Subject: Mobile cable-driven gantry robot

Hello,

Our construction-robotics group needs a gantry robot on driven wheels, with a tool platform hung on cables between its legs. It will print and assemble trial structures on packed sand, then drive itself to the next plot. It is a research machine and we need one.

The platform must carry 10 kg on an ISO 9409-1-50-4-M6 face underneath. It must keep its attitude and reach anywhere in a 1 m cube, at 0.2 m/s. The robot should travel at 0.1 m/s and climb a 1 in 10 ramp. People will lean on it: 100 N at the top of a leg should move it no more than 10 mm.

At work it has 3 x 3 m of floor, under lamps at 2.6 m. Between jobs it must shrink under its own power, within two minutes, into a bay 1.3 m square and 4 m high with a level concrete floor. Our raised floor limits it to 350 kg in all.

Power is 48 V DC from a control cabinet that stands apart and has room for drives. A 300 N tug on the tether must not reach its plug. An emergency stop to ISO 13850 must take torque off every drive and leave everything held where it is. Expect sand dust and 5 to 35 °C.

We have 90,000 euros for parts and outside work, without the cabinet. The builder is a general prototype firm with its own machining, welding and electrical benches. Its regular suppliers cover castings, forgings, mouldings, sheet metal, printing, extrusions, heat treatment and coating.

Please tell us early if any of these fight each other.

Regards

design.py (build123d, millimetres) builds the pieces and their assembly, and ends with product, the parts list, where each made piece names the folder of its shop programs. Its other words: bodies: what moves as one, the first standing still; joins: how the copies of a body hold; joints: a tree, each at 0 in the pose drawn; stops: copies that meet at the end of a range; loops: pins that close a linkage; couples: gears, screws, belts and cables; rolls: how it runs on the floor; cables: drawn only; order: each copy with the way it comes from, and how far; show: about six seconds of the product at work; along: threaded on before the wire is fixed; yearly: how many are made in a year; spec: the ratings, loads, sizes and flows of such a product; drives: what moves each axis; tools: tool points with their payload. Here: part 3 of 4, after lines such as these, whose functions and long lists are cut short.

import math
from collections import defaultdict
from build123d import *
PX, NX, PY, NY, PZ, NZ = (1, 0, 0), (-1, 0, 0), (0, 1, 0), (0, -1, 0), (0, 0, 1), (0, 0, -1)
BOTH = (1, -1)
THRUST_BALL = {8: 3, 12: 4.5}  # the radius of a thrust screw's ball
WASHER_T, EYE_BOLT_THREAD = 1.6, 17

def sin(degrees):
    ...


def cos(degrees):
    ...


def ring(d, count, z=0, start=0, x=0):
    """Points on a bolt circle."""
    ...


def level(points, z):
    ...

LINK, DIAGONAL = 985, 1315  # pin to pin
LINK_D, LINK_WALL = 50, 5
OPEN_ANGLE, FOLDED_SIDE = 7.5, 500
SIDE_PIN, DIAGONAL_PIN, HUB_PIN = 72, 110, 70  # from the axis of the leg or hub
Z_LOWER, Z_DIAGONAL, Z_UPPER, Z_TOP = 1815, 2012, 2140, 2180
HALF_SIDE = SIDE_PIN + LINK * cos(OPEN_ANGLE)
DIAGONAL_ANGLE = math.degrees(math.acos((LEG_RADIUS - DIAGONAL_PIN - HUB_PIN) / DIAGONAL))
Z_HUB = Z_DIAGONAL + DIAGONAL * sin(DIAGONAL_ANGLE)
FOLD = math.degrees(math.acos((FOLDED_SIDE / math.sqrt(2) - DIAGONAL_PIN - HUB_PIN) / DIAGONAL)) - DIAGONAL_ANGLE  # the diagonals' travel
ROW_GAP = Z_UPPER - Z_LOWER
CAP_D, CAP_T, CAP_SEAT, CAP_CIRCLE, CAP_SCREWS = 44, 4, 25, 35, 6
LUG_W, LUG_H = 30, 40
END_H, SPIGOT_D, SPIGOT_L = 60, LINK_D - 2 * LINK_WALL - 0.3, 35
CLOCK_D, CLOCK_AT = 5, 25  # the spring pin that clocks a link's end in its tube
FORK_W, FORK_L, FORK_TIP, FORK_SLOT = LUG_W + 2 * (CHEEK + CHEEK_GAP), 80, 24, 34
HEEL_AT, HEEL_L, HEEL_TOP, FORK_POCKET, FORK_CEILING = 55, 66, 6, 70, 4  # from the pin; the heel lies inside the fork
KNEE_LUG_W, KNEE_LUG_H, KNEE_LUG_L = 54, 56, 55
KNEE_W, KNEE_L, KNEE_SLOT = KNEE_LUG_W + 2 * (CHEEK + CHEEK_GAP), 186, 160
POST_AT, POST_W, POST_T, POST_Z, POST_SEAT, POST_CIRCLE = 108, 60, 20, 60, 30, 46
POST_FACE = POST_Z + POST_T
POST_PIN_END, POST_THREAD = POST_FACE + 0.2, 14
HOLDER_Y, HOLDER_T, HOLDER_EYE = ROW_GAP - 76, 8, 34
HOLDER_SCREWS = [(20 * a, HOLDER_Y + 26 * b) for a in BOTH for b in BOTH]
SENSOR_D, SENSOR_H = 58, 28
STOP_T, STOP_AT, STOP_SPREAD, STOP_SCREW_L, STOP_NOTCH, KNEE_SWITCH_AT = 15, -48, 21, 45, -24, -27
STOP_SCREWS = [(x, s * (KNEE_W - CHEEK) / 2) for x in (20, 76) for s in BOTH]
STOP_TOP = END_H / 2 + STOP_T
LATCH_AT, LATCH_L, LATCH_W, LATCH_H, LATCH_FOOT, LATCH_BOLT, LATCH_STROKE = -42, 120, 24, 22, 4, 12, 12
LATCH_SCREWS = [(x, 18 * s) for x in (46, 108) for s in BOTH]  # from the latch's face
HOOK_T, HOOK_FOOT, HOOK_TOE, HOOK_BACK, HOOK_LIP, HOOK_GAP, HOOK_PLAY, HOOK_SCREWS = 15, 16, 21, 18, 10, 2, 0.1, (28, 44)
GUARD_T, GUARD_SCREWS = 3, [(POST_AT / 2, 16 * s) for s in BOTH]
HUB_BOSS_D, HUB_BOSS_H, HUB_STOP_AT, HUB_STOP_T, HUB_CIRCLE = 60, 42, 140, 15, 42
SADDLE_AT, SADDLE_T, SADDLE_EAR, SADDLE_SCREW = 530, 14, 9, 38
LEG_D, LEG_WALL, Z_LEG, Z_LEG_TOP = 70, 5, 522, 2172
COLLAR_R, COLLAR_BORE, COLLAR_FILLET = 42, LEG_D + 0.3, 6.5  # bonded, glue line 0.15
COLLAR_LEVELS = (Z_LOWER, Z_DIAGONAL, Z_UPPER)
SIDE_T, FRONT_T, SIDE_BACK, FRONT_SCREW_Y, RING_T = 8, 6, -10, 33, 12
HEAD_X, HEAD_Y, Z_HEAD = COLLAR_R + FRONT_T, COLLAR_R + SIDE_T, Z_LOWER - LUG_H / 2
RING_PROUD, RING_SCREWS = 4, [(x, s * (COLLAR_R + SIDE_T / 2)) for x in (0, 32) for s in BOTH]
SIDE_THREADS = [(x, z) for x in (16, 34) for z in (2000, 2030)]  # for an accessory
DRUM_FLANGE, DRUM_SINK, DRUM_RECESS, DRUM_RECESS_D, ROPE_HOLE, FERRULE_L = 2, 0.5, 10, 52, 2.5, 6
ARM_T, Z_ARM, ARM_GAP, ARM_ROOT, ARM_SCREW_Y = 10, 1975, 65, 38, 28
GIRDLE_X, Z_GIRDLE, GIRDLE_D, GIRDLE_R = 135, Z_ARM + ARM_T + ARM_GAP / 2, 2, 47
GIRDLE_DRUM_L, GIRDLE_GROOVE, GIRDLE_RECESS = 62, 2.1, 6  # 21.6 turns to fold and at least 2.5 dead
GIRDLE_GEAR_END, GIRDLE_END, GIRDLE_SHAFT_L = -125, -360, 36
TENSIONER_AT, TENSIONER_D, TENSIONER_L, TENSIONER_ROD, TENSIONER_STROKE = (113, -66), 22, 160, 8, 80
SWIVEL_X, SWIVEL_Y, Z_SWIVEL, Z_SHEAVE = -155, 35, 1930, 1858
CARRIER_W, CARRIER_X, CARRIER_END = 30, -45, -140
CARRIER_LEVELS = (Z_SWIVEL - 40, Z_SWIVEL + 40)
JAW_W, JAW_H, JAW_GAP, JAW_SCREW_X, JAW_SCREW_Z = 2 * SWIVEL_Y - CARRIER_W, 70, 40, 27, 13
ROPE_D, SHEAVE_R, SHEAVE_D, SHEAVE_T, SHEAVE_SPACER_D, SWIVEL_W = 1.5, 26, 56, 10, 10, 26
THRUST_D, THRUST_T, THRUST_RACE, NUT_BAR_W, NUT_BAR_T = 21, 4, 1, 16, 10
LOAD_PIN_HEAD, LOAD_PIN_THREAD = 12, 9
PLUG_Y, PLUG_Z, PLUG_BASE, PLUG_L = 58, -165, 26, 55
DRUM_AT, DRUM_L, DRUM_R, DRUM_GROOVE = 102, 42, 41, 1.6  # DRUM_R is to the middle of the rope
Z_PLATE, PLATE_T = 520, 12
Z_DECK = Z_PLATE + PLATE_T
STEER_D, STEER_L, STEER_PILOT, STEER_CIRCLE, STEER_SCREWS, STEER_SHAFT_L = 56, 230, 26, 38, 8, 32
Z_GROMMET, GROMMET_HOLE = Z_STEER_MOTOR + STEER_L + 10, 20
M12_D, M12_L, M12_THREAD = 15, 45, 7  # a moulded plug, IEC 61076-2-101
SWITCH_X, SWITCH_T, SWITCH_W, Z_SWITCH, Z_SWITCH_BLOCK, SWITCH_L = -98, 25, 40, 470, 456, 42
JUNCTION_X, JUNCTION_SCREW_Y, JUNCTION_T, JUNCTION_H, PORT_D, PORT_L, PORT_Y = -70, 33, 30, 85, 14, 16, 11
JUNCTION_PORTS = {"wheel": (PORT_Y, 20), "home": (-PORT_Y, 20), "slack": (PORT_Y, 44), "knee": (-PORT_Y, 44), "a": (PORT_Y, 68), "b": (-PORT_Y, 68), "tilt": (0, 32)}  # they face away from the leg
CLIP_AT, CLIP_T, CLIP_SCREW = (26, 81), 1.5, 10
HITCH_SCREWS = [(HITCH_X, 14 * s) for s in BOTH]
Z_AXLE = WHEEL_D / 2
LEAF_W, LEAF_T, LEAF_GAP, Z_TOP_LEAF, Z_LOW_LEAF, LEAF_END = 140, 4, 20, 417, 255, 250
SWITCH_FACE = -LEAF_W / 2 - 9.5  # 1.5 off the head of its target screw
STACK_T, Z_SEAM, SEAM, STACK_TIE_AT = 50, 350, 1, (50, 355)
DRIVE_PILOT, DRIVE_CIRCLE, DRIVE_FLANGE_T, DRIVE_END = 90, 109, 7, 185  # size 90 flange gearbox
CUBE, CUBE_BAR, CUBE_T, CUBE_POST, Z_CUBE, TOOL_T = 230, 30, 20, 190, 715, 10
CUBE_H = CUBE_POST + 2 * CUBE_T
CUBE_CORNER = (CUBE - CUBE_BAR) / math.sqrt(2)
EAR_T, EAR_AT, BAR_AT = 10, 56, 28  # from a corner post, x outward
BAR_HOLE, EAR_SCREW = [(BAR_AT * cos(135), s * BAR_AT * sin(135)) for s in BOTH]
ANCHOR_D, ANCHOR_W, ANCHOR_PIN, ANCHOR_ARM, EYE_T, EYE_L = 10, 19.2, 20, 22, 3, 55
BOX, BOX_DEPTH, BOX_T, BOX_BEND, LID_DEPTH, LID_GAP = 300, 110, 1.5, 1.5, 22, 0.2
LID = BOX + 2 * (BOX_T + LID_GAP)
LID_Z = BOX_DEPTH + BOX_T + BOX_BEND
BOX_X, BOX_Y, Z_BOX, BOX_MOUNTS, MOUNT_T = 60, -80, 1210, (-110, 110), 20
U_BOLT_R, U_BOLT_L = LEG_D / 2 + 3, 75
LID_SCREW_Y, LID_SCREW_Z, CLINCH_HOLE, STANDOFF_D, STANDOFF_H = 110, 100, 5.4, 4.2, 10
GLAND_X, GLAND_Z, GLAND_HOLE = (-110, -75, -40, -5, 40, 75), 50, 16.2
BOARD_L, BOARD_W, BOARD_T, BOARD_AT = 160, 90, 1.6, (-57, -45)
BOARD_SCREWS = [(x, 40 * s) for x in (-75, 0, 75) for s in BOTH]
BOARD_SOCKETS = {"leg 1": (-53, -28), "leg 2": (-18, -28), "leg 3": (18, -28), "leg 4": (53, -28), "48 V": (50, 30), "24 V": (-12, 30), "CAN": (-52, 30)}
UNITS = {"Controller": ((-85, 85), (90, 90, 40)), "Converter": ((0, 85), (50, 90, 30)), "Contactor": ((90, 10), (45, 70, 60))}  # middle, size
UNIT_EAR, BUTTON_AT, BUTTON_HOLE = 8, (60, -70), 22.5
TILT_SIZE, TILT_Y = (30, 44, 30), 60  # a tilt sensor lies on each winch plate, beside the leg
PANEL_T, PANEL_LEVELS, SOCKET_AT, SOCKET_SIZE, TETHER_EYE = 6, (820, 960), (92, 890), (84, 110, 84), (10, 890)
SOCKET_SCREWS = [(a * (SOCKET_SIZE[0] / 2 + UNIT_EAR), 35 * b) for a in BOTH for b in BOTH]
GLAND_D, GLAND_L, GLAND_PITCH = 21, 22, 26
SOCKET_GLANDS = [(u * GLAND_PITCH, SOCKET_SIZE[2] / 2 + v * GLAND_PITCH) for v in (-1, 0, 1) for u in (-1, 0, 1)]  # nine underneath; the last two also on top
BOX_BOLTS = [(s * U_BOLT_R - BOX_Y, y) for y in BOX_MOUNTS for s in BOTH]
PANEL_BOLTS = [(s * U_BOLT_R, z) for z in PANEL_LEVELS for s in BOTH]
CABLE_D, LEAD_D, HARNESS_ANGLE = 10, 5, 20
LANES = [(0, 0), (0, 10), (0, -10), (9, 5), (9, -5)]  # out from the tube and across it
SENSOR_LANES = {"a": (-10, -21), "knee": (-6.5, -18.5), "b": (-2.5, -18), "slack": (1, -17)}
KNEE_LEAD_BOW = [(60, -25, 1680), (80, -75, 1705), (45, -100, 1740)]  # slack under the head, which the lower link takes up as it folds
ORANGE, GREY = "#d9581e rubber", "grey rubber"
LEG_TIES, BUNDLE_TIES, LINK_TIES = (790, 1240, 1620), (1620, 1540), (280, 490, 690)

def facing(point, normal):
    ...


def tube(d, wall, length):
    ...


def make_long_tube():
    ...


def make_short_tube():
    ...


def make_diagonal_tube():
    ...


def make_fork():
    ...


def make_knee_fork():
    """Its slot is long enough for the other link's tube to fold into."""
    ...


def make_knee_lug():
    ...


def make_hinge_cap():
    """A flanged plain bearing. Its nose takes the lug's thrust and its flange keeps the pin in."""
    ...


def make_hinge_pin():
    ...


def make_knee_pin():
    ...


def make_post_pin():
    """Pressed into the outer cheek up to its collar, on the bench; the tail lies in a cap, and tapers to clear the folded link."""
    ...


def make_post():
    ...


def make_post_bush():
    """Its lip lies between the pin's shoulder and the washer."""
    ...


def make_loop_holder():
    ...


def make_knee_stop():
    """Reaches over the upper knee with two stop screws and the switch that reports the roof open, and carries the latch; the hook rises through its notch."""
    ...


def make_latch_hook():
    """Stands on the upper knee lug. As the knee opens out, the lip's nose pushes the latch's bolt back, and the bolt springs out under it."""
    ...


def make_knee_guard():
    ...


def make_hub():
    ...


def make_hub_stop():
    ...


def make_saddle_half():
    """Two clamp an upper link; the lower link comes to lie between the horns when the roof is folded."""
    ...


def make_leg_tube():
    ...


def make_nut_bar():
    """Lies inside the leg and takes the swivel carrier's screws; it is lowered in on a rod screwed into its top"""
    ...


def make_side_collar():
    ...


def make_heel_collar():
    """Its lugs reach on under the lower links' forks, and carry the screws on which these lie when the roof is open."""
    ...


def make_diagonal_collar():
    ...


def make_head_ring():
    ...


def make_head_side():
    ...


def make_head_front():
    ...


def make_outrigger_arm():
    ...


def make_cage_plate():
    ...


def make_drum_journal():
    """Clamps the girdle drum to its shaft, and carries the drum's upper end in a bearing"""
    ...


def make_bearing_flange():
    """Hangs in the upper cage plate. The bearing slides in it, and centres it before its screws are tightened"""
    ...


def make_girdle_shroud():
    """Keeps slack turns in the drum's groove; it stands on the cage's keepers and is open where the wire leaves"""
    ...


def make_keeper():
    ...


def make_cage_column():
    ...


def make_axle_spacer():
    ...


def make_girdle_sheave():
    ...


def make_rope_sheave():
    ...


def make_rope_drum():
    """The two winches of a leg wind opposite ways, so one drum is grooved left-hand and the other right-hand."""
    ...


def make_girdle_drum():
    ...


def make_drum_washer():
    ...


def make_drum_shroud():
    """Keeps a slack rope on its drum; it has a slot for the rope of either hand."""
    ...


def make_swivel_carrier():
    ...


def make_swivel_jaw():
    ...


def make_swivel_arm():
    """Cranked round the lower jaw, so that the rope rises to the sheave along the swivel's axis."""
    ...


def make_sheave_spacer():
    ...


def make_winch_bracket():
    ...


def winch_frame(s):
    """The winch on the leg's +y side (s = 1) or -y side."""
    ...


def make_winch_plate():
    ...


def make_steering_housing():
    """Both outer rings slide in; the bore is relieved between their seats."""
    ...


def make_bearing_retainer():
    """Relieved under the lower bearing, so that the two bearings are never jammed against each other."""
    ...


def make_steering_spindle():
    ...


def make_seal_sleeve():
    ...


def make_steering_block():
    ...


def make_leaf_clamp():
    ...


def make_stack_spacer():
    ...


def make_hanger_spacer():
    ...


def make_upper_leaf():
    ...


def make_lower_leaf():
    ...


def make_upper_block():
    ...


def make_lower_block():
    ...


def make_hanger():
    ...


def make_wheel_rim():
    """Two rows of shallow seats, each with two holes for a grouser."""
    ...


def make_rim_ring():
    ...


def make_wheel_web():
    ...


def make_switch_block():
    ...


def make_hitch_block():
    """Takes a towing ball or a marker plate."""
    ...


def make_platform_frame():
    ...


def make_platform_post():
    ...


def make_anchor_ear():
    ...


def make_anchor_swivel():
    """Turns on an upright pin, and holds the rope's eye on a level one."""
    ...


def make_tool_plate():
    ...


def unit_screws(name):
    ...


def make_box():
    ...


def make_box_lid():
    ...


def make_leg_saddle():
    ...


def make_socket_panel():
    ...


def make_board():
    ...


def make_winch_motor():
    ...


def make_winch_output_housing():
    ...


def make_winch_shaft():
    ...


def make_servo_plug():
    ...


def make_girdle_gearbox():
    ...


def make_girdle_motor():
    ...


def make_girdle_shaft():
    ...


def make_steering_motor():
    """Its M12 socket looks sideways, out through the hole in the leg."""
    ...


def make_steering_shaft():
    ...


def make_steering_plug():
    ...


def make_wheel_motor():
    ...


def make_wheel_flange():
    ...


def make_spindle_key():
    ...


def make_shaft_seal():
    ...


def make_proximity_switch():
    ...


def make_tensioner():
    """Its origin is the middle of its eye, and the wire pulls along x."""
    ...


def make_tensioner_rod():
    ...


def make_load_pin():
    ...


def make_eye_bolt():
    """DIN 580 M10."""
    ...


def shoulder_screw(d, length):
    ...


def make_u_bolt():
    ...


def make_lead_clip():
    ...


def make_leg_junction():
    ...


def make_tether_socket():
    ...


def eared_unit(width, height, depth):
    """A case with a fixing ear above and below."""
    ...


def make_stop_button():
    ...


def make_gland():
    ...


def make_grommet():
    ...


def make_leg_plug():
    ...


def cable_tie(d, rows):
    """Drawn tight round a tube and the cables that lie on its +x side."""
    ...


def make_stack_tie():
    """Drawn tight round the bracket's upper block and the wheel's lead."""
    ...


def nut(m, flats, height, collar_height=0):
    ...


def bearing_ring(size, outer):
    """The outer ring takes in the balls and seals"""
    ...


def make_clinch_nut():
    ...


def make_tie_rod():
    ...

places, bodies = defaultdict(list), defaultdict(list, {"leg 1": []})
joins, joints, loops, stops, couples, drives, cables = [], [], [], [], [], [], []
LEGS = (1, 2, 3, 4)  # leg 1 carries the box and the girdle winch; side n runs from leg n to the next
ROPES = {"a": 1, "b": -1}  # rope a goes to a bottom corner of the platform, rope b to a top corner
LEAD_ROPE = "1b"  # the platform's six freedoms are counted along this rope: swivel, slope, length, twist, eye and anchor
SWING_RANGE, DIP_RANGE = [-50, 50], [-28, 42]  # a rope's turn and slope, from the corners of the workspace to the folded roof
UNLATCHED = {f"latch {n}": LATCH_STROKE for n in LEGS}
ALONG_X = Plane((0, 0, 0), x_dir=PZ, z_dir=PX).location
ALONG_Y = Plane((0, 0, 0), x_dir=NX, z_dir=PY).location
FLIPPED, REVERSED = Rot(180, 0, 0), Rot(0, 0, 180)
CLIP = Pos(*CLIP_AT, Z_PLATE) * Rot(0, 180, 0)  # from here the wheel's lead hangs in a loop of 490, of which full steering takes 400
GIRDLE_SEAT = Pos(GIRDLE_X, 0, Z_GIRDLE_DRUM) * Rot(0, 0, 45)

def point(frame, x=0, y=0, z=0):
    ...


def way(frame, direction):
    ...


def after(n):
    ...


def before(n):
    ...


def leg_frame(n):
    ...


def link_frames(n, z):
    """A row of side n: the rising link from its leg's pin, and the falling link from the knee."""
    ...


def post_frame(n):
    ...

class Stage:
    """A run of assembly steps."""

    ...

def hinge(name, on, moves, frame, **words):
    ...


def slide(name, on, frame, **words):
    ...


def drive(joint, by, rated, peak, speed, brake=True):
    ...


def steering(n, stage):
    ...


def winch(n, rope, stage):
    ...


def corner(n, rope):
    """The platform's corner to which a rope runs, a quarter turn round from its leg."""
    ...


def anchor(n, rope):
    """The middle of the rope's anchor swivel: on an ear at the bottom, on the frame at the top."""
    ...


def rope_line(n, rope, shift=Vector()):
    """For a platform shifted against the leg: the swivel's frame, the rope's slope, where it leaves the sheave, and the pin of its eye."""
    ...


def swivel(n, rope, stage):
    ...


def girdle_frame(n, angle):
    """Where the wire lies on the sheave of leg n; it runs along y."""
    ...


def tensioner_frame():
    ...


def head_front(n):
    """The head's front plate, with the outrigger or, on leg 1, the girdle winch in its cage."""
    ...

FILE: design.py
def whole_leg(n):
    leg, stage = leg_frame(n), Stage(f"leg {n}")
    column = stage.put("Leg tube", leg)
    stage.put("Winch plate", leg * Pos(0, 0, Z_PLATE), NZ, 20, (column, "weld"))
    stage.put("Head ring", leg * Pos(0, 0, Z_HEAD - RING_T), PZ, 400, (column, "glue"))  # epoxy, as the collars: the leg bends most here, and a weld would soften it
    for piece, z in zip(("Heel collar", "Diagonal collar", "Side collar"), COLLAR_LEVELS):
        stage.put(piece, leg * Pos(0, 0, z), PZ, Z_TOP - z + LUG_H / 2, (column, "glue"))
    for y, direction in ((HEAD_Y, NZ), (-COLLAR_R, PZ)):
        stage.put("Head side", leg * Pos(0, y, 0) * Plane.XZ.location, direction)
    stage.put("Nut bar", leg * Pos(-math.sqrt((LEG_D / 2 - LEG_WALL) ** 2 - (NUT_BAR_W / 2) ** 2), 0, 0), PZ, 320)
    stage.put("Swivel carrier", leg * Pos(0, 0, Z_SWIVEL) * Plane.XZ.location, NX)
    stage.fasten("Cap screw M6x25", leg, NX, [(CARRIER_X, 0, z) for z in CARRIER_LEVELS])
    stage.put("Leg plug", leg * Pos(0, 0, Z_LEG_TOP), PZ, 30, (column, "press"))
    stage.fasten("Cap screw M8x110", leg, NY, [(0, -HEAD_Y, z) for z in COLLAR_LEVELS])
    stage.fasten("Lock nut M8", leg, PY, [(0, HEAD_Y, z) for z in COLLAR_LEVELS])
    stage.fasten("Button screw M4x20", leg, NZ, level(RING_SCREWS, Z_HEAD - RING_T))
    stage.take(f"head front {n}", head_front(n), way(leg, PX), 30)
    stage.fasten("Button screw M5x12", leg, PX, [(HEAD_X, s * FRONT_SCREW_Y, z) for z in COLLAR_LEVELS for s in BOTH])
    for rope in ROPES:
        swivel(n, rope, stage)
        winch(n, rope, stage)
    if n == 4:
        stage.put("Hitch block", leg * Pos(0, 0, Z_DECK), PX)
        stage.fasten("Cap screw M8x25", leg, NZ, level(HITCH_SCREWS, Z_PLATE))
        stage.fasten("Cap screw M4x6", leg, NY, [(x, -HEAD_Y, z) for x, z in SIDE_THREADS])
    steering(n, stage)
    if n == 1:
        electrics(stage)
        stage.tie("Bundle tie", [leg * Pos(0, 0, z) for z in BUNDLE_TIES], column)
    else:
        stage.tie("Leg tie", [leg * Pos(0, 0, z) * Rot(0, 0, HARNESS_ANGLE) for z in LEG_TIES], column)
    return stage


BOX_FRAME = leg_frame(1) * Pos(BOX_X, BOX_Y, Z_BOX) * Plane.YZ.location
BOARD_FRAME = BOX_FRAME * Pos(*BOARD_AT, STANDOFF_H)
PANEL_FRAME = leg_frame(1) * Pos(0, BOX_X, 0) * ALONG_Y


def u_clamp(stage, frame):
    stage.put("Leg saddle", frame * Pos(0, 0, -MOUNT_T / 2), PX)
    stage.put("U-bolt", frame * Plane.YZ.location, NZ, U_BOLT_L + U_BOLT_R)


def electrics(stage):
    leg, case, lid = leg_frame(1), Stage("leg 1"), Stage("leg 1")
    shell = case.put("Box", BOX_FRAME)
    case.fasten("Standoff", BOARD_FRAME, PZ, level(BOARD_SCREWS, -STANDOFF_H), (shell, "press"))
    case.fasten("Clinch nut", BOX_FRAME, NZ, level([p for name in UNITS for p in unit_screws(name)], 0), (shell, "press"))
    for s in BOTH:
        case.fasten("Clinch nut", BOX_FRAME, (-s, 0, 0), [(s * (BOX / 2 - BOX_T), y * LID_SCREW_Y, LID_SCREW_Z) for y in BOTH], (shell, "press"))
    case.fasten("Gland", BOX_FRAME, NY, [(x, -BOX / 2, GLAND_Z) for x in GLAND_X])
    case.fasten("Gland nut", BOX_FRAME, PY, [(x, BOX_T - BOX / 2, GLAND_Z) for x in GLAND_X])
    case.put("Board", BOARD_FRAME, PZ, BOX_DEPTH)
    case.fasten("Cap screw M3x6", BOARD_FRAME, PZ, level(BOARD_SCREWS, BOARD_T))
    for name, (middle, _) in UNITS.items():
        case.put(name, BOX_FRAME * Pos(*middle, BOX_T), PZ, BOX_DEPTH)
        case.fasten("Button screw M4x8", BOX_FRAME, PZ, level(unit_screws(name), BOX_T + 4))
    for z in BOX_MOUNTS:
        u_clamp(stage, leg * Pos(0, 0, Z_BOX + z))
    stage.take("box", case, PX, 30)
    stage.fasten("Lock nut M6", BOX_FRAME, PZ, level(BOX_BOLTS, BOX_T))
    cover = lid.put("Box lid", BOX_FRAME * Pos(0, 0, LID_Z) * Rot(0, 180, 0))
    lid.put("Stop button", BOX_FRAME * Pos(*BUTTON_AT, LID_Z), PZ, 40)
    lid.put("Button nut", BOX_FRAME * Pos(*BUTTON_AT, LID_Z - BOX_T) * FLIPPED, PZ, 40)
    stage.take(cover.lower(), lid, PX, 40)
    for s in BOTH:
        stage.fasten("Button screw M4x8", BOX_FRAME, (s, 0, 0), [(s * LID / 2, y * LID_SCREW_Y, LID_SCREW_Z) for y in BOTH])
    for z in PANEL_LEVELS:
        u_clamp(stage, leg * Pos(0, 0, z) * Rot(0, 0, 90))
    panel = Stage("leg 1")
    panel.put("Socket panel", PANEL_FRAME)
    panel.put("Eye bolt", PANEL_FRAME * Pos(*TETHER_EYE, PANEL_T) * Rot(0, 0, 90))  # the tether's cable grip hooks in here, and takes its pull off the plug
    panel.fasten("Nut M10", PANEL_FRAME, NZ, [(*TETHER_EYE, 0)])
    stage.take("socket panel", panel, way(PANEL_FRAME, PZ), 30)
    stage.fasten("Lock nut M6", PANEL_FRAME, PZ, level(PANEL_BOLTS, PANEL_T))
    stage.put("Tether socket", PANEL_FRAME * Pos(*SOCKET_AT, PANEL_T))
    stage.fasten("Button screw M6x12", PANEL_FRAME * Pos(*SOCKET_AT, PANEL_T), PZ, level(SOCKET_SCREWS, PANEL_T))


def pinned(stage, frame, width, pin, fork_body, lug_body, aside=None):
    """A pin slipped through the lug, and a cap screwed to each cheek."""
    stage.body = lug_body
    stage.put(pin, frame, PZ, width + 10)
    stage.body = fork_body
    for side in (frame, frame * FLIPPED):
        capped(stage, side * Pos(0, 0, width / 2), aside)


def capped(stage, face, aside=None):
    name = stage.put("Hinge cap", face, PZ, 60)
    if aside:
        stage.steps[-1] = {"put": [name], "path": [way(face, PZ) * 22, aside]}
    stage.fasten("Button screw M4x12", face, PZ, ring(CAP_CIRCLE, CAP_SCREWS, CAP_T), travel=300)


def top_up(frame):
    return frame if way(frame, PY).Z > 0 else frame * FLIPPED


def welded_link(body, frame, length, piece, far_end):
    """A fork at the frame's origin, a tube, and the far end. Spring pins clock the ends for welding, and the pin bores are reamed afterwards."""
    stage = Stage(body)
    pipe = stage.put(piece, frame * Pos(FORK_L, 0, 0) * ALONG_X)
    for name, place in (("Fork", frame), (far_end, frame * Pos(length, 0, 0) * REVERSED)):
        shoulder = {"Fork": FORK_L, "Knee fork": KNEE_L, "Knee lug": KNEE_LUG_L}[name]
        end = stage.put(name, top_up(place), NX, SPIGOT_L + 2, (pipe, "weld"))
        stage.put("Spring pin", place * Pos(shoulder + CLOCK_AT, 0, -LINK_D / 2), PZ, LINK_D + 2, (end, "press"))
    return stage, pipe, end


def stop_screws(stage, frame, normal, balls, face, screw="Stop screw", lock="Nut M8"):
    """Ball-ended screws, locked by nuts on the plate's face."""
    names = stage.fasten(screw, frame, normal, balls, travel=STOP_SCREW_L)
    stage.fasten(lock, frame, normal, [Vector(p) + Vector(normal) * (face - Vector(p).dot(Vector(normal))) for p in balls])
    return names


def heel_stop(stage, n, frame, fork):
    """The screw under a lower link's fork. With the latch it keeps leg n from leaning along this side: 1000 N against a head loads it with 11.5 kN"""
    stage.body = f"leg {n}"
    height = (FORK_CEILING - THRUST_BALL[12] + HEEL_AT * sin(OPEN_ANGLE)) / cos(OPEN_ANGLE)
    screw, = stop_screws(stage, top_up(frame) * Rot(0, 0, -OPEN_ANGLE), NY, [(HEEL_AT, height, 0)], LUG_H / 2, "Heel screw", "Thin nut M12")
    stops.append({"joint": "fold", "at": 0, "between": [screw, fork]})


def lug_top(x, gap):
    """The height, in the knee fork's frame, of a point that lies gap above the knee lug."""
    return (KNEE_LUG_H / 2 + gap + x * sin(2 * OPEN_ANGLE)) / cos(2 * OPEN_ANGLE)


def knee_lock(n, stage, knee, lug):
    """The stop screws keep the upper knee from sinking and the latch keeps it from rising; the screws are set until the bolt just slides under the hook."""
    plate, face, latch = Stage(stage.body), lug_top(KNEE_SWITCH_AT, 2), knee * Pos(LATCH_AT, STOP_TOP, 0)
    plate.put("Knee stop", knee * Pos(0, END_H / 2, 0) * Rot(-90, 0, 0))
    plate.switch(knee * facing((KNEE_SWITCH_AT, face, STOP_SPREAD), PY), END_H / 2 - face, STOP_TOP - face)
    stage.take(f"knee stop {n}", plate, way(knee, PY), 30)
    stage.fasten("Cap screw M6x25", knee, PY, [(x, STOP_TOP, z) for x, z in STOP_SCREWS])
    screws = stop_screws(stage, knee, PY, [(STOP_AT, lug_top(STOP_AT, THRUST_BALL[8]), s * STOP_SPREAD) for s in BOTH], STOP_TOP)
    stops.append({"joint": "fold", "at": 0, "between": [screws[0], lug]})
    stage.body = f"upper link {n}a"
    stage.put("Latch hook", knee, PY, 40)
    stage.fasten("Cap screw M8x70", knee * Rot(0, 0, 2 * OPEN_ANGLE), NY, [(-x, -KNEE_LUG_H / 2, 0) for x in HOOK_SCREWS], travel=110)
    stage.body = plate.body
    unit = stage.unit([("Latch", latch), ("Latch bolt", latch, f"latch {n}")], PX, LATCH_STROKE + 5)
    stage.fasten("Cap screw M5x16", latch, PY, [(x, LATCH_FOOT, z) for x, z in LATCH_SCREWS])
    slide(f"latch {n}", stage.body, latch * Pos(0, LATCH_H / 2, 0), range=[0, LATCH_STROKE])
    drive(f"latch {n}", unit, 10, 15, 100, brake=False)  # the bolt is drawn while the roof lies on its stops, and carries nothing

def roof_side(n, stage):
    post = post_frame(n)
    for row, (name, z) in enumerate((("lower", Z_LOWER), ("upper", Z_UPPER))):
        rising, knee = link_frames(n, z)
        falling = knee * Pos(LINK, 0, 0) * REVERSED
        first, first_tube, lug = welded_link(f"{name} link {n}a", rising, LINK, "Long tube", "Knee lug")
        second, second_tube, fork = welded_link(f"{name} link {n}b", falling, LINK, "Short tube", "Knee fork")
        second.put("Post pin", knee * Pos(POST_AT, 0, 0), PZ, KNEE_W + 10, (fork, "press"))
        capped(second, knee * Pos(POST_AT, 0, -KNEE_W / 2) * FLIPPED)
        stage.take(first.body, first, PZ, 70)
        pinned(stage, rising, FORK_W, "Hinge pin", first.body, f"leg {n}", [0, 0, 200 if row else -200])
        stage.take(second.body, second, PZ, 70)
        pinned(stage, falling, FORK_W, "Hinge pin", second.body, f"leg {after(n)}", [0, 0, 200 if row else -200])
        pinned(stage, knee, KNEE_W, "Knee pin", second.body, first.body)
        hinge(first.body, f"leg {n}", first.body, rising)
        hinge(second.body, f"leg {after(n)}", second.body, falling)
        loops.append({"between": [first.body, second.body], "at": knee.position, "axis": way(knee, PZ)})
        for link, pipe, frame, leg, down in ((first, first_tube, rising, n, 1), (second, second_tube, falling, after(n), -1)):
            stage.body = link.body
            if name == "lower":
                stage.tie("Link tie", [frame * Pos(x, 0, 0) * Rot(45 * down, 0, 0) * ALONG_X for x in LINK_TIES], pipe)
                heel_stop(stage, leg, frame, next(copy for copy in bodies[link.body] if copy.startswith("Fork")))
                continue
            clamp = frame * Pos(LINK - SADDLE_AT, 0, 0) * ALONG_X
            for half in (clamp, clamp * REVERSED):
                stage.put("Saddle half", half, PY)
            stage.fasten("Cap screw M4x25", clamp, PY, [(s * SADDLE_SCREW, SADDLE_EAR, 0) for s in BOTH])
            stage.fasten("Lock nut M4", clamp, NY, [(s * SADDLE_SCREW, -SADDLE_EAR, 0) for s in BOTH])
    stage.put("Knee guard", knee * Pos(0, 0, KNEE_W / 2), PZ, 45)
    stage.fasten("Button screw M4x12", knee, PZ, level(GUARD_SCREWS, KNEE_W / 2 + GUARD_T))
    knee_lock(n, stage, knee, lug)
    upright = Stage(f"post {n}")
    upright.put("Post", post * Pos(0, 0, POST_Z))
    for y in (0, ROW_GAP):
        upright.put("Post bush", post * Pos(0, y, POST_Z), NZ)
        upright.fasten("Button screw M4x12", post * Pos(0, y, POST_Z), NZ, ring(POST_CIRCLE, CAP_SCREWS, -CAP_T, 90))
    upright.put("Loop holder", post * Pos(0, HOLDER_Y, POST_FACE))
    upright.fasten("Cap screw M4x16", post, PZ, level(HOLDER_SCREWS, POST_FACE + HOLDER_T))
    stage.take(upright.body, upright, way(post, PZ), 40)
    for y, name, screw in ((0, "lower", "Button screw M6x12"), (ROW_GAP, "upper", "Magnet screw")):
        stage.body = f"{name} link {n}b"
        stage.put("Large washer M6", post * Pos(0, y, POST_PIN_END))
        stage.fasten(screw, post, PZ, [(0, y, POST_PIN_END + WASHER_T)])
    stage.body = upright.body
    stage.put("Angle sensor", post * Pos(0, ROW_GAP, POST_FACE))
    stage.fasten("Cap screw M4x16", post * Pos(0, ROW_GAP, POST_FACE), PZ, ring(POST_CIRCLE, 3, HOLDER_T, 90))
    hinge(upright.body, f"lower link {n}b", upright.body, post * Pos(0, 0, POST_Z))
    loops.append({"between": [upright.body, f"upper link {n}b"], "at": point(post, 0, ROW_GAP, POST_Z), "axis": way(post, PZ)})


def rope_anchor(n, rope, stage):
    frame, _, start, end = rope_line(n, rope)
    link, eye = Stage(f"anchor {n}{rope}"), f"eye {n}{rope}"
    upright, pin = Plane(anchor(n, rope), x_dir=way(frame, NX), z_dir=PZ).location, Plane(end, x_dir=start - end, z_dir=way(frame, PY)).location
    link.put("Anchor swivel", upright)
    link.step([link.copy("Rope eye", pin, eye)], way(pin, PX), 25)
    link.put("Shoulder screw 6x20", pin * Pos(0, 0, ANCHOR_PIN / 2), PZ, 35)
    link.put("Lock nut M5", pin * FLIPPED * Pos(0, 0, ANCHOR_PIN / 2))
    stage.take(link.body, link, PZ, 10)
    length = ANCHOR_PIN + (EAR_T if rope == "a" else CUBE_T)  # the shoulder runs on through a reamed hole, which takes the rope's moment: 110 MPa in the pin at 490 N
    stage.put(f"Shoulder screw {ANCHOR_D}x{length}", upright * Pos(0, 0, ANCHOR_PIN / 2), PZ, length + 15)
    stage.fasten("Washer M8", upright, NZ, [(0, 0, ANCHOR_PIN / 2 - length)])
    stage.fasten("Lock nut M8", upright, NZ, [(0, 0, ANCHOR_PIN / 2 - length - WASHER_T)])
    swing, dip = {"range": SWING_RANGE, "holds_by": "load"}, {"range": DIP_RANGE, "holds_by": "load"}  # the rope's pull lines both up
    if f"{n}{rope}" != LEAD_ROPE:
        hinge(link.body, stage.body, link.body, upright, **swing)
        hinge(eye, link.body, eye, pin, **dip)
        return
    joints.append({"name": "rope", "type": "turn-slide", "on": f"sheave {LEAD_ROPE}", "moves": eye, "at": start, "axis": (end - start).normalized(),
                   "range": {"slide": [-1150, 1150], "turn": [-30, 30]}})
    hinge(eye, eye, link.body, pin * FLIPPED, **dip)
    hinge(link.body, link.body, stage.body, upright * FLIPPED, **swing)


def platform():
    stage, base = Stage("platform"), Pos(0, 0, Z_CUBE) * Rot(0, 0, 45)
    stage.put("Platform frame", base)
    stage.put("Tool plate", base * Pos(0, 0, -TOOL_T), NZ)
    stage.fasten("Cap screw M6x20", base, NZ, ring(CUBE - CUBE_BAR, 4, -TOOL_T))
    stage.step([stage.copy("Platform post", base * Pos(*p)) for p in ring(2 * CUBE_CORNER, 4, CUBE_T, 45)], PZ, 30)
    stage.put("Platform frame", base * Pos(0, 0, CUBE_T + CUBE_POST))
    stage.fasten("Button screw M8x35", base, PZ, ring(2 * CUBE_CORNER, 4, CUBE_H, 45))
    for n in LEGS:
        ear = corner(n, "a") * Pos(0, 0, -EAR_T)
        stage.put("Anchor ear", ear, NZ)
        stage.fasten("Cap screw M8x50", ear, NZ, [(0, 0, 0)])
        stage.fasten("Cap screw M6x25", ear, NZ, [(*EAR_SCREW, 0)])
        for rope in ROPES:
            rope_anchor(n, rope, stage)
    return stage


def gantry():
    """Legs and hub are propped until the sides are pinned; the props are left out"""
    stage, hub = Stage("hub"), Pos(0, 0, Z_HUB)
    for n in LEGS:
        frame = leg_frame(n) * Pos(-DIAGONAL_PIN, 0, Z_DIAGONAL) * ALONG_Y * Rot(0, 0, DIAGONAL_ANGLE)
        inner = frame * Pos(DIAGONAL, 0, 0)
        link, _, _ = welded_link(f"diagonal {n}", frame, DIAGONAL, "Diagonal tube", "Fork")
        if n == 1:
            stage.take("leg 1", whole_leg(1))
            stage.take(link.body, link, PZ, 60)
            stage.put("Hub", hub * Rot(0, 0, 45), PZ, 60)
            hinge(link.body, "leg 1", link.body, frame)
            hinge("hub 1", link.body, "hub", inner)
        else:
            hinge(f"hub {n}", "hub", link.body, inner)
            if n == 2:
                hinge("fold", link.body, "leg 2", frame * FLIPPED, range=[0, FOLD], after=UNLATCHED)  # meanwhile the winches keep the platform in the middle
            else:
                hinge(link.body, link.body, f"leg {n}", frame)
            stage.take(link.body, link, way(frame, NX), 60)
            stage.take(f"leg {n}", whole_leg(n), way(leg_frame(n), PX), 160)
        pinned(stage, inner, FORK_W, "Hinge pin", link.body, "hub")
        pinned(stage, frame, FORK_W, "Hinge pin", link.body, f"leg {n}")
    stage.body = "hub"
    stage.put("Hub stop", hub * Pos(0, 0, HUB_BOSS_H))
    stage.fasten("Cap screw M8x30", hub, PZ, ring(HUB_CIRCLE, 4, HUB_BOSS_H + HUB_STOP_T))
    stage.put("Eye bolt", hub * Pos(0, 0, HUB_BOSS_H + HUB_STOP_T) * Rot(0, 0, 45))  # a hoist holds the roof here while a link is changed
    ball = (END_H / 2 + THRUST_BALL[8] - (HUB_STOP_AT - HUB_PIN) * sin(DIAGONAL_ANGLE)) / cos(DIAGONAL_ANGLE)
    screws = stop_screws(stage, hub, PZ, ring(2 * HUB_STOP_AT, 4, ball), HUB_BOSS_H + HUB_STOP_T)
    stops.append({"joint": "fold", "at": 0, "between": [screws[0], "Fork-2"]})
    for n in LEGS:
        roof_side(n, stage)
    stage.take("platform", platform(), NZ, 100)  # it waits on a stand until the ropes are threaded, swaged and wound in
    return stage.steps


order = gantry()
ROPE_FEED = math.radians(DRUM_R)  # mm a degree of a drum
GIRDLE_RATIO = 8 * (HALF_SIDE - FOLDED_SIDE / 2) / math.radians(GIRDLE_R) / FOLD  # the mean; it runs from 21 open to 157 folded
couples.append({"follows": "rope.slide", "drive": f"winch {LEAD_ROPE}", "ratio": -ROPE_FEED, "cable": True})
couples.append({"follows": "girdle drum", "drive": "fold", "ratio": -GIRDLE_RATIO, "cable": True})


# Ropes and harness
def on(body, frame, *points):
    return [(body, point(frame, *p)) for p in points]


def on_leg(n, *points):
    return on(f"leg {n}", leg_frame(n), *points)


def cable(d, finish, route):
    """Each point heads the way of its neighbours, the longer stretch counting for more."""
    spots = [p for _, p in route]
    runs = [Vector(), *[b - a for a, b in zip(spots, spots[1:])], Vector()]
    cables.append({"d": d, "finish": finish, "through": [[body, p, (a * a.length + b * b.length).normalized()] for (body, p), a, b in zip(route, runs, runs[1:])]})


def wound(drum_body, fixed_body, frame, r, length, z_off, s):
    """From the ferrule out and round the drum, to leave its +x side (s = 1) or -x side heading +y. Only the dead turns are drawn"""
    z, steps = length - DRUM_RECESS / 2, 22 - 2 * s
    spots = [frame * Pos(0, 0, z + (z_off - z) * k / steps) * Rot(0, 0, 180 + s * max(45 * k, 8)) for k in range(steps + 1)]
    return [*[[drum_body, point(frame, -x, 0, z), way(frame, NX)] for x in (DRUM_RECESS_D / 2 - FERRULE_L, r - 2)],
            *[[fixed_body if k else drum_body, point(f, r + DRUM_SINK), way(f, (0, s, 0))] for k, f in enumerate(spots)]]


def rope_run(n, rope):
    s, (frame, _, start, end) = ROPES[rope], rope_line(n, rope)
    fall, swivel_body = (end - start).normalized(), f"swivel {n}{rope}"
    turns = wound(f"winch {n}{rope}", f"leg {n}", leg_frame(n) * winch_frame(s) * Pos(0, 0, DRUM_AT), DRUM_R, DRUM_L, DRUM_L / 2, s)
    over = [[swivel_body, point(frame, SHEAVE_R * (1 - cos(a)), 0, SHEAVE_R * sin(a)), way(frame, (sin(a), 0, cos(a)))] for a in (30, 60, 90)]
    rise = (frame.position - turns[-1][1]).normalized()
    cables.append({"d": ROPE_D, "finish": "stainless steel", "through": [
        *turns, [swivel_body, frame.position, rise], *over, [swivel_body, start, fall], [f"eye {n}{rope}", end - fall * EYE_L, fall]]})


def girdle_run():
    turns, end = wound("girdle drum", "leg 1", leg_frame(1) * GIRDLE_SEAT, GIRDLE_R, GIRDLE_DRUM_L, GIRDLE_DRUM_L - DRUM_RECESS, 1), tensioner_frame()
    sheaves = [[f"leg {n}", girdle_frame(n, angle).position, way(girdle_frame(n, angle), PY)] for n in LEGS[1:] for angle in (-45, 0, 45)]
    cables.append({"d": GIRDLE_D, "finish": "stainless steel", "through": [*turns, *sheaves, ["tensioner", point(end, TENSIONER_L + TENSIONER_STROKE + 20), way(end, NX)]]})


def up_leg(n, out, across):
    frame, x = leg_frame(n) * Rot(0, 0, HARNESS_ANGLE), LEG_D / 2 + CABLE_D / 2 + 0.5 + out
    return on(f"leg {n}", frame, *[(x, across, z) for z in LEG_TIES])


def off_leg(n, s, lane):
    """From under the head round to the link on the leg's +y (s = 1) or -y side."""
    out, across = lane
    return on_leg(n, (70 + out, s * (30 - across), 1725 + across / 2))


def along_link(body, frame, lane, up):
    """From the leg's pin toward the knee."""
    out, across = lane
    r = LINK_D / 2 + CABLE_D / 2 + 0.5 + out
    y, z = up * (across - r) * sin(45), (across + r) * sin(45)
    return on(body, frame, (0, up * (across - 28), 58 + out), (110, y - up * 8, z + 22), *[(x, y, z) for x in LINK_TIES])


def over_side(n, lane):
    """Along both lower links of side n, and over the knee in a loop through the holder's eye."""
    (out, across), (rising, knee) = lane, link_frames(n, Z_LOWER)
    eye_y, eye_z = HOLDER_Y + 8 + across, POST_FACE + HOLDER_EYE + out - 4
    return [*along_link(f"lower link {n}a", rising, lane, 1), *on(f"lower link {n}a", rising, (LINK - 130, across - 22, 52 + out), (LINK - 35, across - 8, 68 + out)),
            *on(f"post {n}", post_frame(n), (-122 - across, 130, eye_z - 15), (-80 - across, eye_y - 25, eye_z), (-30, eye_y, eye_z), (20, eye_y - 2, eye_z), (70 + across, 170, eye_z - 5), (72 + across, -12, 90 + out)),
            *reversed(along_link(f"lower link {n}b", knee * Pos(LINK, 0, 0) * REVERSED, lane, -1))]


def round_head(n, s, lane):
    out, across = lane
    return on_leg(n, *[(68 + out, y, 1768 + across) for y in (-44 * s, 44 * s)])


def to_leg_1(n, s, lane):
    """From the top of leg n round the roof, forward (s = 1) or backward."""
    route = off_leg(n, s, lane)
    while n != 1:
        route += over_side(n, lane) if s > 0 else over_side(before(n), lane)[::-1]
        n = after(n) if s > 0 else before(n)
        route += round_head(n, s, lane) if n != 1 else off_leg(1, -s, lane)
    return route


def down_leg_1(place):
    u, v = (place % 3 - 1) * CABLE_D, (place // 3 - 1) * CABLE_D
    return on_leg(1, *[(50.5 + u, v, z) for z in BUNDLE_TIES], (48 + u, 35 + v, 1450), (22 + u, 74 + v, 1345), (20 + u, 98 + v, 1100), (20 + u, 100 + v, 1020))


def into_socket(place, s=-1):
    """To a gland under the socket, or on its top (s = 1)."""
    x, z = SOCKET_GLANDS[place]
    return on("leg 1", PANEL_FRAME * Pos(*SOCKET_AT, PANEL_T), *[(x, s * (SOCKET_SIZE[1] / 2 + GLAND_L + out), z) for out in (30, 0)])


def coil(place):
    """The spare length lies in a turn over the winches of leg 1; the ties that bundle it are left out"""
    u, z = (place % 3 - 1) * 14, 715 + place // 3 * 18
    return on_leg(1, (10 + u, 165 + u, 820), *[(-110 + (230 + u) * cos(a), (165 + u) * sin(a), z + 35 - 35 * cos(a)) for a in range(100, 420, 45)], (-25, 135 + u, z - 8))


def into_gland(x):
    return on("leg 1", BOX_FRAME, (x + 40, -BOX / 2 - 110, GLAND_Z), (x, -BOX / 2 - 60, GLAND_Z), (x, -BOX / 2 - 35, GLAND_Z), (x, -BOX / 2 + 15, GLAND_Z), (x, -BOX / 2 + 35, GLAND_Z))


def onto_board(socket):
    x, y = BOARD_SOCKETS[socket]
    return on("leg 1", BOARD_FRAME, (x, y, 22), (x, y, BOARD_T + 8))


def unit_top(name, x=0, y=0):
    (u, v), (_, _, depth) = UNITS[name]
    return on("leg 1", BOX_FRAME, (u + x, v + y, BOX_T + depth), (u + x, v + y, BOX_T + depth + 8))


def wire(d, start, end):
    """A lead that arches from one terminal in the box to another."""
    middle = (start[-1][1] + end[-1][1]) / 2
    cable(d, "black rubber", [*start, ("leg 1", Vector(point(BOX_FRAME, 0, 0, 85).X, middle.Y, middle.Z)), *end[::-1]])


def from_port(n, name):
    y, z = JUNCTION_PORTS[name]
    return on_leg(n, *[(JUNCTION_X - JUNCTION_T / 2 - PORT_L - out, y, Z_DECK + z) for out in (0, 20)])


def sensor_riser(n, name):
    """From the junction up the leg, under its ties."""
    (y, z), (out, across) = JUNCTION_PORTS[name], SENSOR_LANES[name]
    foot = [*from_port(n, name), *on_leg(n, (z / 3 - 162, y - 3, Z_DECK + z + 22), (z / 3 - 148, y / 2 - 22, 650), (out - 25, across - 30, 700))]
    if n > 1:
        return [*foot, *on_leg(n, (out + 28, across - 19, 740)), *up_leg(n, out, across)]
    return [*foot, *on_leg(1, *[(out - 3, across - 27, z) for z in (790, 1100, 1380)], (out + 20, across - 22, 1470), *[(out + 36.5, across - 5, z) for z in BUNDLE_TIES[::-1]])]


def foot_leads(n):
    """To the steering motor, the wheel motor, the home switch and the tilt sensor."""
    top, tail, rear, (x, z) = Z_DECK + JUNCTION_H + PORT_L, -STEER_D / 2 - M12_L, SWITCH_FACE - SWITCH_L, STACK_TIE_AT
    cable(LEAD_D, GREY, on_leg(n, (JUNCTION_X, -PORT_Y, top), (JUNCTION_X, -PORT_Y, top + 30), (tail - 22, 0, 800), (tail - 30, 0, Z_GROMMET - 22), (tail - 10, 0, Z_GROMMET), (tail, 0, Z_GROMMET)))
    clipped = on(f"leg {n}", leg_frame(n) * CLIP, *[(along, 0, LEAD_D / 2 + CLIP_T) for along in (25, 6, -6, -25)])
    tied = [(x, LEAF_END + LEAD_D / 2 + 0.2, z + s * 8) for s in BOTH]
    cable(LEAD_D, GREY, [*from_port(n, "wheel"), *on_leg(n, (-140, 40, 535), (-110, 72, 506), (-45, CLIP_AT[1], 513)), *clipped, *on_leg(n, (130, 95, 503)),
                         *on(f"bracket {n}", leg_frame(n), (205, 175, 478), (175, 270, 450), (85, LEAF_END + 25, 415), *tied, (25, LEAF_END + 22, 260), (0, LEAF_END + 30, 185), (0, DRIVE_END + 50, Z_AXLE), (0, DRIVE_END + 25, Z_AXLE))])
    cable(3, GREY, [*from_port(n, "home"), *on_leg(n, (rear - 26, -5, 510), (rear - 12, 0, Z_SWITCH + 2), (rear, 0, Z_SWITCH))])
    cable(3, GREY, [*from_port(n, "tilt"), *on_leg(n, (-136, 20, 563), (-121, 42, 561), (-90, 52, 558), *[(-TILT_SIZE[1] / 2 - out, TILT_Y, Z_DECK + 20) for out in (23, 0)])])


def head_leads(n):
    """To the load pins, and to the angle sensor on the post of the side before, which serves the knee switch and the latch."""
    for rope, s in ROPES.items():
        axle, head = rope_line(n, rope)[0] * Pos(SHEAVE_R, 0, 0) * ALONG_Y, SWIVEL_W / 2 + LOAD_PIN_HEAD
        cable(3, GREY, [*sensor_riser(n, rope), *on_leg(n, (24, -34, 1660 + 3 * s), (-12, -40, 1695 + 3 * s), (-40, -16, 1735 + 3 * s), (-70, 3 * s, 1785), (-115, 22 * s, 1812)),
                        *on(f"swivel {n}{rope}", axle, (28, -42, -s * (head + 4)), (4, -16, -s * (head + 16)), (0, 0, -s * (head + 7)), (0, 0, -s * head))])
    m = before(n)
    falling, knee, post = link_frames(m, Z_LOWER)[1] * Pos(LINK, 0, 0) * REVERSED, link_frames(m, Z_UPPER)[1], post_frame(m)
    middle, r, tail, rear = POST_FACE + SENSOR_H / 2, SENSOR_D / 2, lug_top(KNEE_SWITCH_AT, 2) + SWITCH_L, LATCH_AT + LATCH_L
    cable(4, GREY, [*sensor_riser(n, "knee"), *on_leg(n, *KNEE_LEAD_BOW), *along_link(f"lower link {m}b", falling, (-7.5, -17), -1),
                    *on(f"post {m}", post, (70, -25, 75), (38, 20, 90), (42, 170, middle), (95, ROW_GAP - 60, middle), (85, ROW_GAP, middle), (r + 12, ROW_GAP, middle), (r, ROW_GAP, middle))])
    cable(3, GREY, [*on(f"post {m}", post, (-r, ROW_GAP, middle), (-r - 25, ROW_GAP - 3, middle)),
                    *on(f"upper link {m}b", knee, (-20, 25, 90), (KNEE_SWITCH_AT, tail + 20, STOP_SPREAD + 25), (KNEE_SWITCH_AT, tail + 10, STOP_SPREAD), (KNEE_SWITCH_AT, tail, STOP_SPREAD))])
    cable(3, GREY, [*on(f"post {m}", post, (0, ROW_GAP + r, middle), (0, ROW_GAP + r + 20, middle)),
                    *on(f"upper link {m}b", knee, (POST_AT + 35, 62, 70), (POST_AT + 35, 58, 15), *[(rear + out, STOP_TOP + LATCH_H / 2, 0) for out in (20, 0)])])


def harness():
    servo = {(2, "a"): (-1, 0), (2, "b"): (-1, 1), (3, "a"): (1, 0), (3, "b"): (1, 1), (4, "a"): (1, 2), (4, "b"): (1, 3)}  # the way round, and the lane
    bus = {2: (-1, 3), 3: (-1, 2), 4: (1, 4)}
    for n in LEGS:
        for rope, s in ROPES.items():
            rope_run(n, rope)
            plug = on(f"leg {n}", leg_frame(n) * winch_frame(s), *[(s * (PLUG_BASE / 2 + PLUG_L + x), PLUG_Y + y, PLUG_Z) for x, y in ((0, 0), (25, 2))])
            if n == 1:
                cable(CABLE_D, ORANGE, [*plug, *on_leg(1, (95, s * 45, 690), (30, 75, 715), (-45, 95, 730)), *into_socket(7 + (s < 0))])
                continue
            turn, lane = servo[n, rope]
            place = list(servo).index((n, rope))
            cable(CABLE_D, ORANGE, [*plug, *on_leg(n, (62, 8 + s * 20, 710)), *up_leg(n, 0, min(s, 0) * CABLE_D), *to_leg_1(n, turn, LANES[lane]), *down_leg_1(place), *coil(place), *into_socket(place)])
        start, gland = on_leg(n, *[(JUNCTION_X, PORT_Y, Z_DECK + JUNCTION_H + PORT_L + up) for up in (0, 30)]), GLAND_X[n - 1]
        if n == 1:
            route = on_leg(1, (-52, -25, 715), (0, -58, 760), (70, -55, 830), (105, -40, 900))
        else:
            route = [*on_leg(n, (-25, 42, 705), (18, 42, 740)), *up_leg(n, 0, CABLE_D), *to_leg_1(n, bus[n][0], LANES[bus[n][1]]), *down_leg_1(4 + n), *on_leg(1, (90, 70, 915))]
        cable(CABLE_D - 1, ORANGE, [*start, *route, *into_gland(gland), *onto_board(f"leg {n}")])
        foot_leads(n)
        head_leads(n)
    girdle_run()
    cable(3, GREY, [*sensor_riser(1, "slack"), *on_leg(1, (60, -70, 1690), (85, -98, 1800)), *on("leg 1", tensioner_frame(), *[(40, 0, -TENSIONER_D - down) for down in (30, 0)])])
    cable(CABLE_D, ORANGE, [*on_leg(1, (GIRDLE_X, 0, Z_ARM + GIRDLE_END), (GIRDLE_X - 4, 0, Z_ARM + GIRDLE_END - 30)), *down_leg_1(9)[2:], *coil(6), *into_socket(6)])
    cable(CABLE_D - 1, "black rubber", [*into_socket(-2, 1)[::-1], *on("leg 1", PANEL_FRAME, (35, 1015, 88), (-70, 925, 75)), *on_leg(1, (108, 60, 905)),
                                        *into_gland(GLAND_X[4]), *on("leg 1", BOX_FRAME, (UNITS["Contactor"][0][0], -45, 35), (UNITS["Contactor"][0][0], -25, 35))])
    cable(6, GREY, [*into_socket(-1, 1)[::-1], *on("leg 1", PANEL_FRAME, (45, 1035, 92), (-85, 935, 75)), *on_leg(1, (125, 75, 930)),
                    *into_gland(GLAND_X[5]), *on("leg 1", BOX_FRAME, (20, -85, 62), (-85, 25, 70)), *unit_top("Controller", 0, -30)[::-1]])
    wire(5, unit_top("Contactor", -10, -20), onto_board("48 V")[::-1])
    wire(5, unit_top("Contactor", -10, 20), unit_top("Converter", 10, 20))
    wire(3, unit_top("Converter", 0, -30), onto_board("24 V")[::-1])
    wire(3, unit_top("Controller", -20, -10), onto_board("CAN")[::-1])
    wire(3, unit_top("Controller", 25, 30), unit_top("Contactor", 10, 25))
    cable(3, "black rubber", [*on("leg 1", BOX_FRAME, (*BUTTON_AT, LID_Z - 35), (*BUTTON_AT, LID_Z - 45), (75, -45, 52), (75, -25, 52))])


harness()


def pose(shift=(0, 0, 0), fold=0):
    """The joint values that hold the platform level, shifted from the middle of the roof."""
    drawn_in = DIAGONAL * (cos(DIAGONAL_ANGLE) - cos(DIAGONAL_ANGLE + fold))
    values = {"fold": fold}
    for n in LEGS:
        for rope, s in ROPES.items():
            frame, slope, start, end = rope_line(n, rope)
            moved, new_slope, new_start, new_end = rope_line(n, rope, Vector(shift) + way(leg_frame(n), PX) * drawn_in)
            swing, dip = (moved.orientation.Z - frame.orientation.Z + 180) % 360 - 180, new_slope - slope
            paid = (new_end - new_start).length - (end - start).length
            values[f"sheave {n}{rope}"] = dip if f"{n}{rope}" == LEAD_ROPE else math.degrees(paid / SHEAVE_R)
            values.update({f"swivel {n}{rope}": swing, f"anchor {n}{rope}": swing, f"eye {n}{rope}": dip, f"winch {n}{rope}": s * paid / ROPE_FEED})
    rolled = math.degrees(drawn_in / Z_AXLE)
    values.update({"wheel 2": -rolled * math.sqrt(2), "wheel 3": -2 * rolled, "wheel 4": -rolled * math.sqrt(2)})
    return values


TRAVEL, FOLD_STEPS = 800, (15, 30, 45, 55, 63, 69)
STOWED = (0, 0, 300)  # for folding, the platform hangs above the coil on leg 1
TILE = [(x, y, -500) for x, y in ((250, 250), (-250, 250), (-250, -250), (250, -250), (250, 250))]
show = [
    *[{"move": pose(spot), "seconds": 0.6} for spot in (*TILE, STOWED)],  # the platform traces a tile
    {"move": {"steer 2": 45, "steer 4": -45, **UNLATCHED}, "seconds": 0.5},  # the wheels point at leg 1, which stands still; it folds on a level floor only
    *[{"move": pose(STOWED, angle), "seconds": 0.25, "steady": True} for angle in (*FOLD_STEPS, FOLD, *FOLD_STEPS[::-1], 0)],
    {"move": {"steer 2": 90, "steer 4": -90, **dict.fromkeys(UNLATCHED, 0)}, "seconds": 0.5},  # latched again, with all four wheels in line for travel
    {"move": {"roll": TRAVEL, **{f"wheel {n}": math.degrees(-TRAVEL / Z_AXLE) for n in (2, 4)}}, "seconds": 1.5},
    {"move": {"steer 1": 90, "steer 3": -90}, "seconds": 0.5},  # parked, with every wheel across its diagonal
]


def copies(piece, shape):
    return [place * shape for place in places[piece]]


if __name__ == "__main__":
    assembly = Compound(children=[
        *copies("Diagonal tube", make_diagonal_tube()),  # Diagonal tube
        *copies("Fork", make_fork()),  # Fork
        *copies("Leg tube", make_leg_tube()),  # Leg tube
        *copies("Winch plate", make_winch_plate()),  # Winch plate
        *copies("Head ring", make_head_ring()),  # Head ring
        *copies("Heel collar", make_heel_collar()),  # Heel collar
        *copies("Side collar", make_side_collar()),  # Side collar
        *copies("Diagonal collar", make_diagonal_collar()),  # Diagonal collar
        *copies("Head side", make_head_side()),  # Head side
        *copies("Nut bar", make_nut_bar()),  # Nut bar
        *copies("Swivel carrier", make_swivel_carrier()),  # Swivel carrier
        *copies("Head front", make_head_front()),  # Head front
        *copies("Cage plate", make_cage_plate()),  # Cage plate
        *copies("Girdle drum", make_girdle_drum()),  # Girdle drum
        *copies("Drum journal", make_drum_journal()),  # Drum journal
        *copies("Bearing flange", make_bearing_flange()),  # Bearing flange
        *copies("Girdle shroud", make_girdle_shroud()),  # Girdle shroud
        *copies("Drum washer", make_drum_washer()),  # Drum washer
        *copies("Keeper", make_keeper()),  # Keeper
        *copies("Cage column", make_cage_column()),  # Cage column
        *copies("Swivel jaw", make_swivel_jaw()),  # Swivel jaw
        *copies("Swivel arm", make_swivel_arm()),  # Swivel arm
        *copies("Sheave spacer", make_sheave_spacer()),  # Sheave spacer
        *copies("Rope sheave", make_rope_sheave()),  # Rope sheave
        *copies("Winch bracket", make_winch_bracket()),  # Winch bracket
        *copies("Drum shroud", make_drum_shroud()),  # Drum shroud
        *copies("Left drum", make_rope_drum()),  # Left drum
        *copies("Right drum", make_rope_drum()),  # Right drum
        *copies("Steering housing", make_steering_housing()),  # Steering housing
        *copies("Steering spindle", make_steering_spindle()),  # Steering spindle
        *copies("Bearing retainer", make_bearing_retainer()),  # Bearing retainer
        *copies("Seal sleeve", make_seal_sleeve()),  # Seal sleeve
        *copies("Steering block", make_steering_block()),  # Steering block
        *copies("Hanger", make_hanger()),  # Hanger
        *copies("Lower leaf", make_lower_leaf()),  # Lower leaf
        *copies("Wheel rim", make_wheel_rim()),  # Wheel rim
        *copies("Rim ring", make_rim_ring()),  # Rim ring
        *copies("Wheel web", make_wheel_web()),  # Wheel web
        *copies("Lower block", make_lower_block()),  # Lower block
        *copies("Upper block", make_upper_block()),  # Upper block
        *copies("Upper leaf", make_upper_leaf()),  # Upper leaf
        *copies("Leaf clamp", make_leaf_clamp()),  # Leaf clamp
        *copies("Stack spacer", make_stack_spacer()),  # Stack spacer
        *copies("Hanger spacer", make_hanger_spacer()),  # Hanger spacer
        *copies("Switch block", make_switch_block()),  # Switch block
        *copies("Box", make_box()),  # Box
        *copies("Board", make_board()),  # Board
        *copies("Leg saddle", make_leg_saddle()),  # Leg saddle
        *copies("Box lid", make_box_lid()),  # Box lid
        *copies("Socket panel", make_socket_panel()),  # Socket panel
        *copies("Hub", make_hub()),  # Hub
        *copies("Hinge pin", make_hinge_pin()),  # Hinge pin
        *copies("Hinge cap", make_hinge_cap()),  # Hinge cap
        *copies("Outrigger arm", make_outrigger_arm()),  # Outrigger arm
        *copies("Axle spacer", make_axle_spacer()),  # Axle spacer
        *copies("Girdle sheave", make_girdle_sheave()),  # Girdle sheave
        *copies("Hitch block", make_hitch_block()),  # Hitch block
        *copies("Hub stop", make_hub_stop()),  # Hub stop
        *copies("Long tube", make_long_tube()),  # Long tube
        *copies("Knee lug", make_knee_lug()),  # Knee lug
        *copies("Short tube", make_short_tube()),  # Short tube
        *copies("Knee fork", make_knee_fork()),  # Knee fork
        *copies("Post pin", make_post_pin()),  # Post pin
        *copies("Knee pin", make_knee_pin()),  # Knee pin
        *copies("Saddle half", make_saddle_half()),  # Saddle half
        *copies("Knee guard", make_knee_guard()),  # Knee guard
        *copies("Knee stop", make_knee_stop()),  # Knee stop
        *copies("Latch hook", make_latch_hook()),  # Latch hook
        *copies("Post", make_post()),  # Post
        *copies("Post bush", make_post_bush()),  # Post bush
        *copies("Loop holder", make_loop_holder()),  # Loop holder
        *copies("Platform frame", make_platform_frame()),  # Platform frame
        *copies("Tool plate", make_tool_plate()),  # Tool plate
        *copies("Platform post", make_platform_post()),  # Platform post
        *copies("Anchor ear", make_anchor_ear()),  # Anchor ear
        *copies("Anchor swivel", make_anchor_swivel()),  # Anchor swivel
        *copies("Leg plug", make_leg_plug()),  # Leg plug
        *copies("Lock nut M8", nut(8, 13, 6.8, 2.4)),  # Lock nut M8
        *copies("Girdle gearbox", make_girdle_gearbox()),  # Girdle gearbox
        *copies("Girdle motor", make_girdle_motor()),  # Girdle motor
        *copies("Girdle shaft", make_girdle_shaft()),  # Girdle shaft
        *copies("Inner ring 6004", bearing_ring("6004", outer=False)),  # Inner ring 6004
        *copies("Outer ring 6004", bearing_ring("6004", outer=True)),  # Outer ring 6004
        *copies("Tensioner", make_tensioner()),  # Tensioner
        *copies("Tensioner rod", make_tensioner_rod()),  # Tensioner rod
        *copies("Ferrule", tube(5, 1.5, FERRULE_L)),  # Ferrule
        *copies("Tie rod M5x320", make_tie_rod()),  # Tie rod M5x320

        *copies("Lock nut M5", nut(5, 8, 4.7, 1.5)),  # Lock nut M5
        *copies("Grommet", make_grommet()),  # Grommet
        *copies("Large washer M6", tube(18, 5.8, WASHER_T)),  # Large washer M6
        *copies("Thrust cage", tube(THRUST_D, 6.47, THRUST_T - THRUST_RACE)),  # Thrust cage
        *copies("Thrust race", tube(THRUST_D, 6.47, THRUST_RACE)),  # Thrust race
        *copies("Outer ring 626", bearing_ring("626", outer=True)),  # Outer ring 626
        *copies("Inner ring 626", bearing_ring("626", outer=False)),  # Inner ring 626
        *copies("Lock nut M6", nut(6, 10, 5.2, 1.8)),  # Lock nut M6
        *copies("Load pin", make_load_pin()),  # Load pin
        *copies("Shoulder screw 8x70", shoulder_screw(8, JAW_H)),  # Shoulder screw 8x70
        *copies("Winch motor", make_winch_motor()),  # Winch motor
        *copies("Winch output housing", make_winch_output_housing()),  # Winch output housing
        *copies("Servo plug", make_servo_plug()),  # Servo plug
        *copies("Winch shaft", make_winch_shaft()),  # Winch shaft
        *copies("Washer M5", tube(10, 2.35, 1)),  # Washer M5
        *copies("Steering motor", make_steering_motor()),  # Steering motor
        *copies("Steering shaft", make_steering_shaft()),  # Steering shaft
        *copies("Steering plug", make_steering_plug()),  # Steering plug
        *copies("Inner ring 6205", bearing_ring("6205", outer=False)),  # Inner ring 6205
        *copies("Outer ring 6205", bearing_ring("6205", outer=True)),  # Outer ring 6205
        *copies("Shaft seal", make_shaft_seal()),  # Shaft seal
        *copies("Spindle key", make_spindle_key()),  # Spindle key
        *copies("Wheel motor", make_wheel_motor()),  # Wheel motor
        *copies("Wheel flange", make_wheel_flange()),  # Wheel flange
        *copies("Proximity switch", make_proximity_switch()),  # Proximity switch
        *copies("Switch nut", nut(8, 13, 4)),  # Switch nut
        *copies("Lead clip", make_lead_clip()),  # Lead clip
        *copies("Leg junction", make_leg_junction()),  # Leg junction
        *copies("Tilt sensor", eared_unit(*TILT_SIZE)),  # Tilt sensor
        *copies("Stack tie", make_stack_tie()),  # Stack tie
        *copies("Standoff", tube(STANDOFF_D, 0.6, STANDOFF_H)),  # Standoff
        *copies("Clinch nut", make_clinch_nut()),  # Clinch nut
        *copies("Gland", make_gland()),  # Gland
        *copies("Gland nut", nut(16, 22, 5)),  # Gland nut
        *copies("Controller", eared_unit(*UNITS["Controller"][1])),  # Controller
        *copies("Converter", eared_unit(*UNITS["Converter"][1])),  # Converter
        *copies("Contactor", eared_unit(*UNITS["Contactor"][1])),  # Contactor
        *copies("U-bolt", make_u_bolt()),  # U-bolt
        *copies("Stop button", make_stop_button()),  # Stop button
        *copies("Button nut", nut(22, 27, 6)),  # Button nut
        *copies("Tether socket", make_tether_socket()),  # Tether socket
        *copies("Eye bolt", make_eye_bolt()),  # Eye bolt
        *copies("Nut M10", nut(10, 16, 8.4)),  # Nut M10
        *copies("Bundle tie", cable_tie(LEG_D, 3)),  # Bundle tie
        *copies("Outer ring 608", bearing_ring("608", outer=True)),  # Outer ring 608
        *copies("Inner ring 608", bearing_ring("608", outer=False)),  # Inner ring 608
        *copies("Leg tie", cable_tie(LEG_D, 1)),  # Leg tie
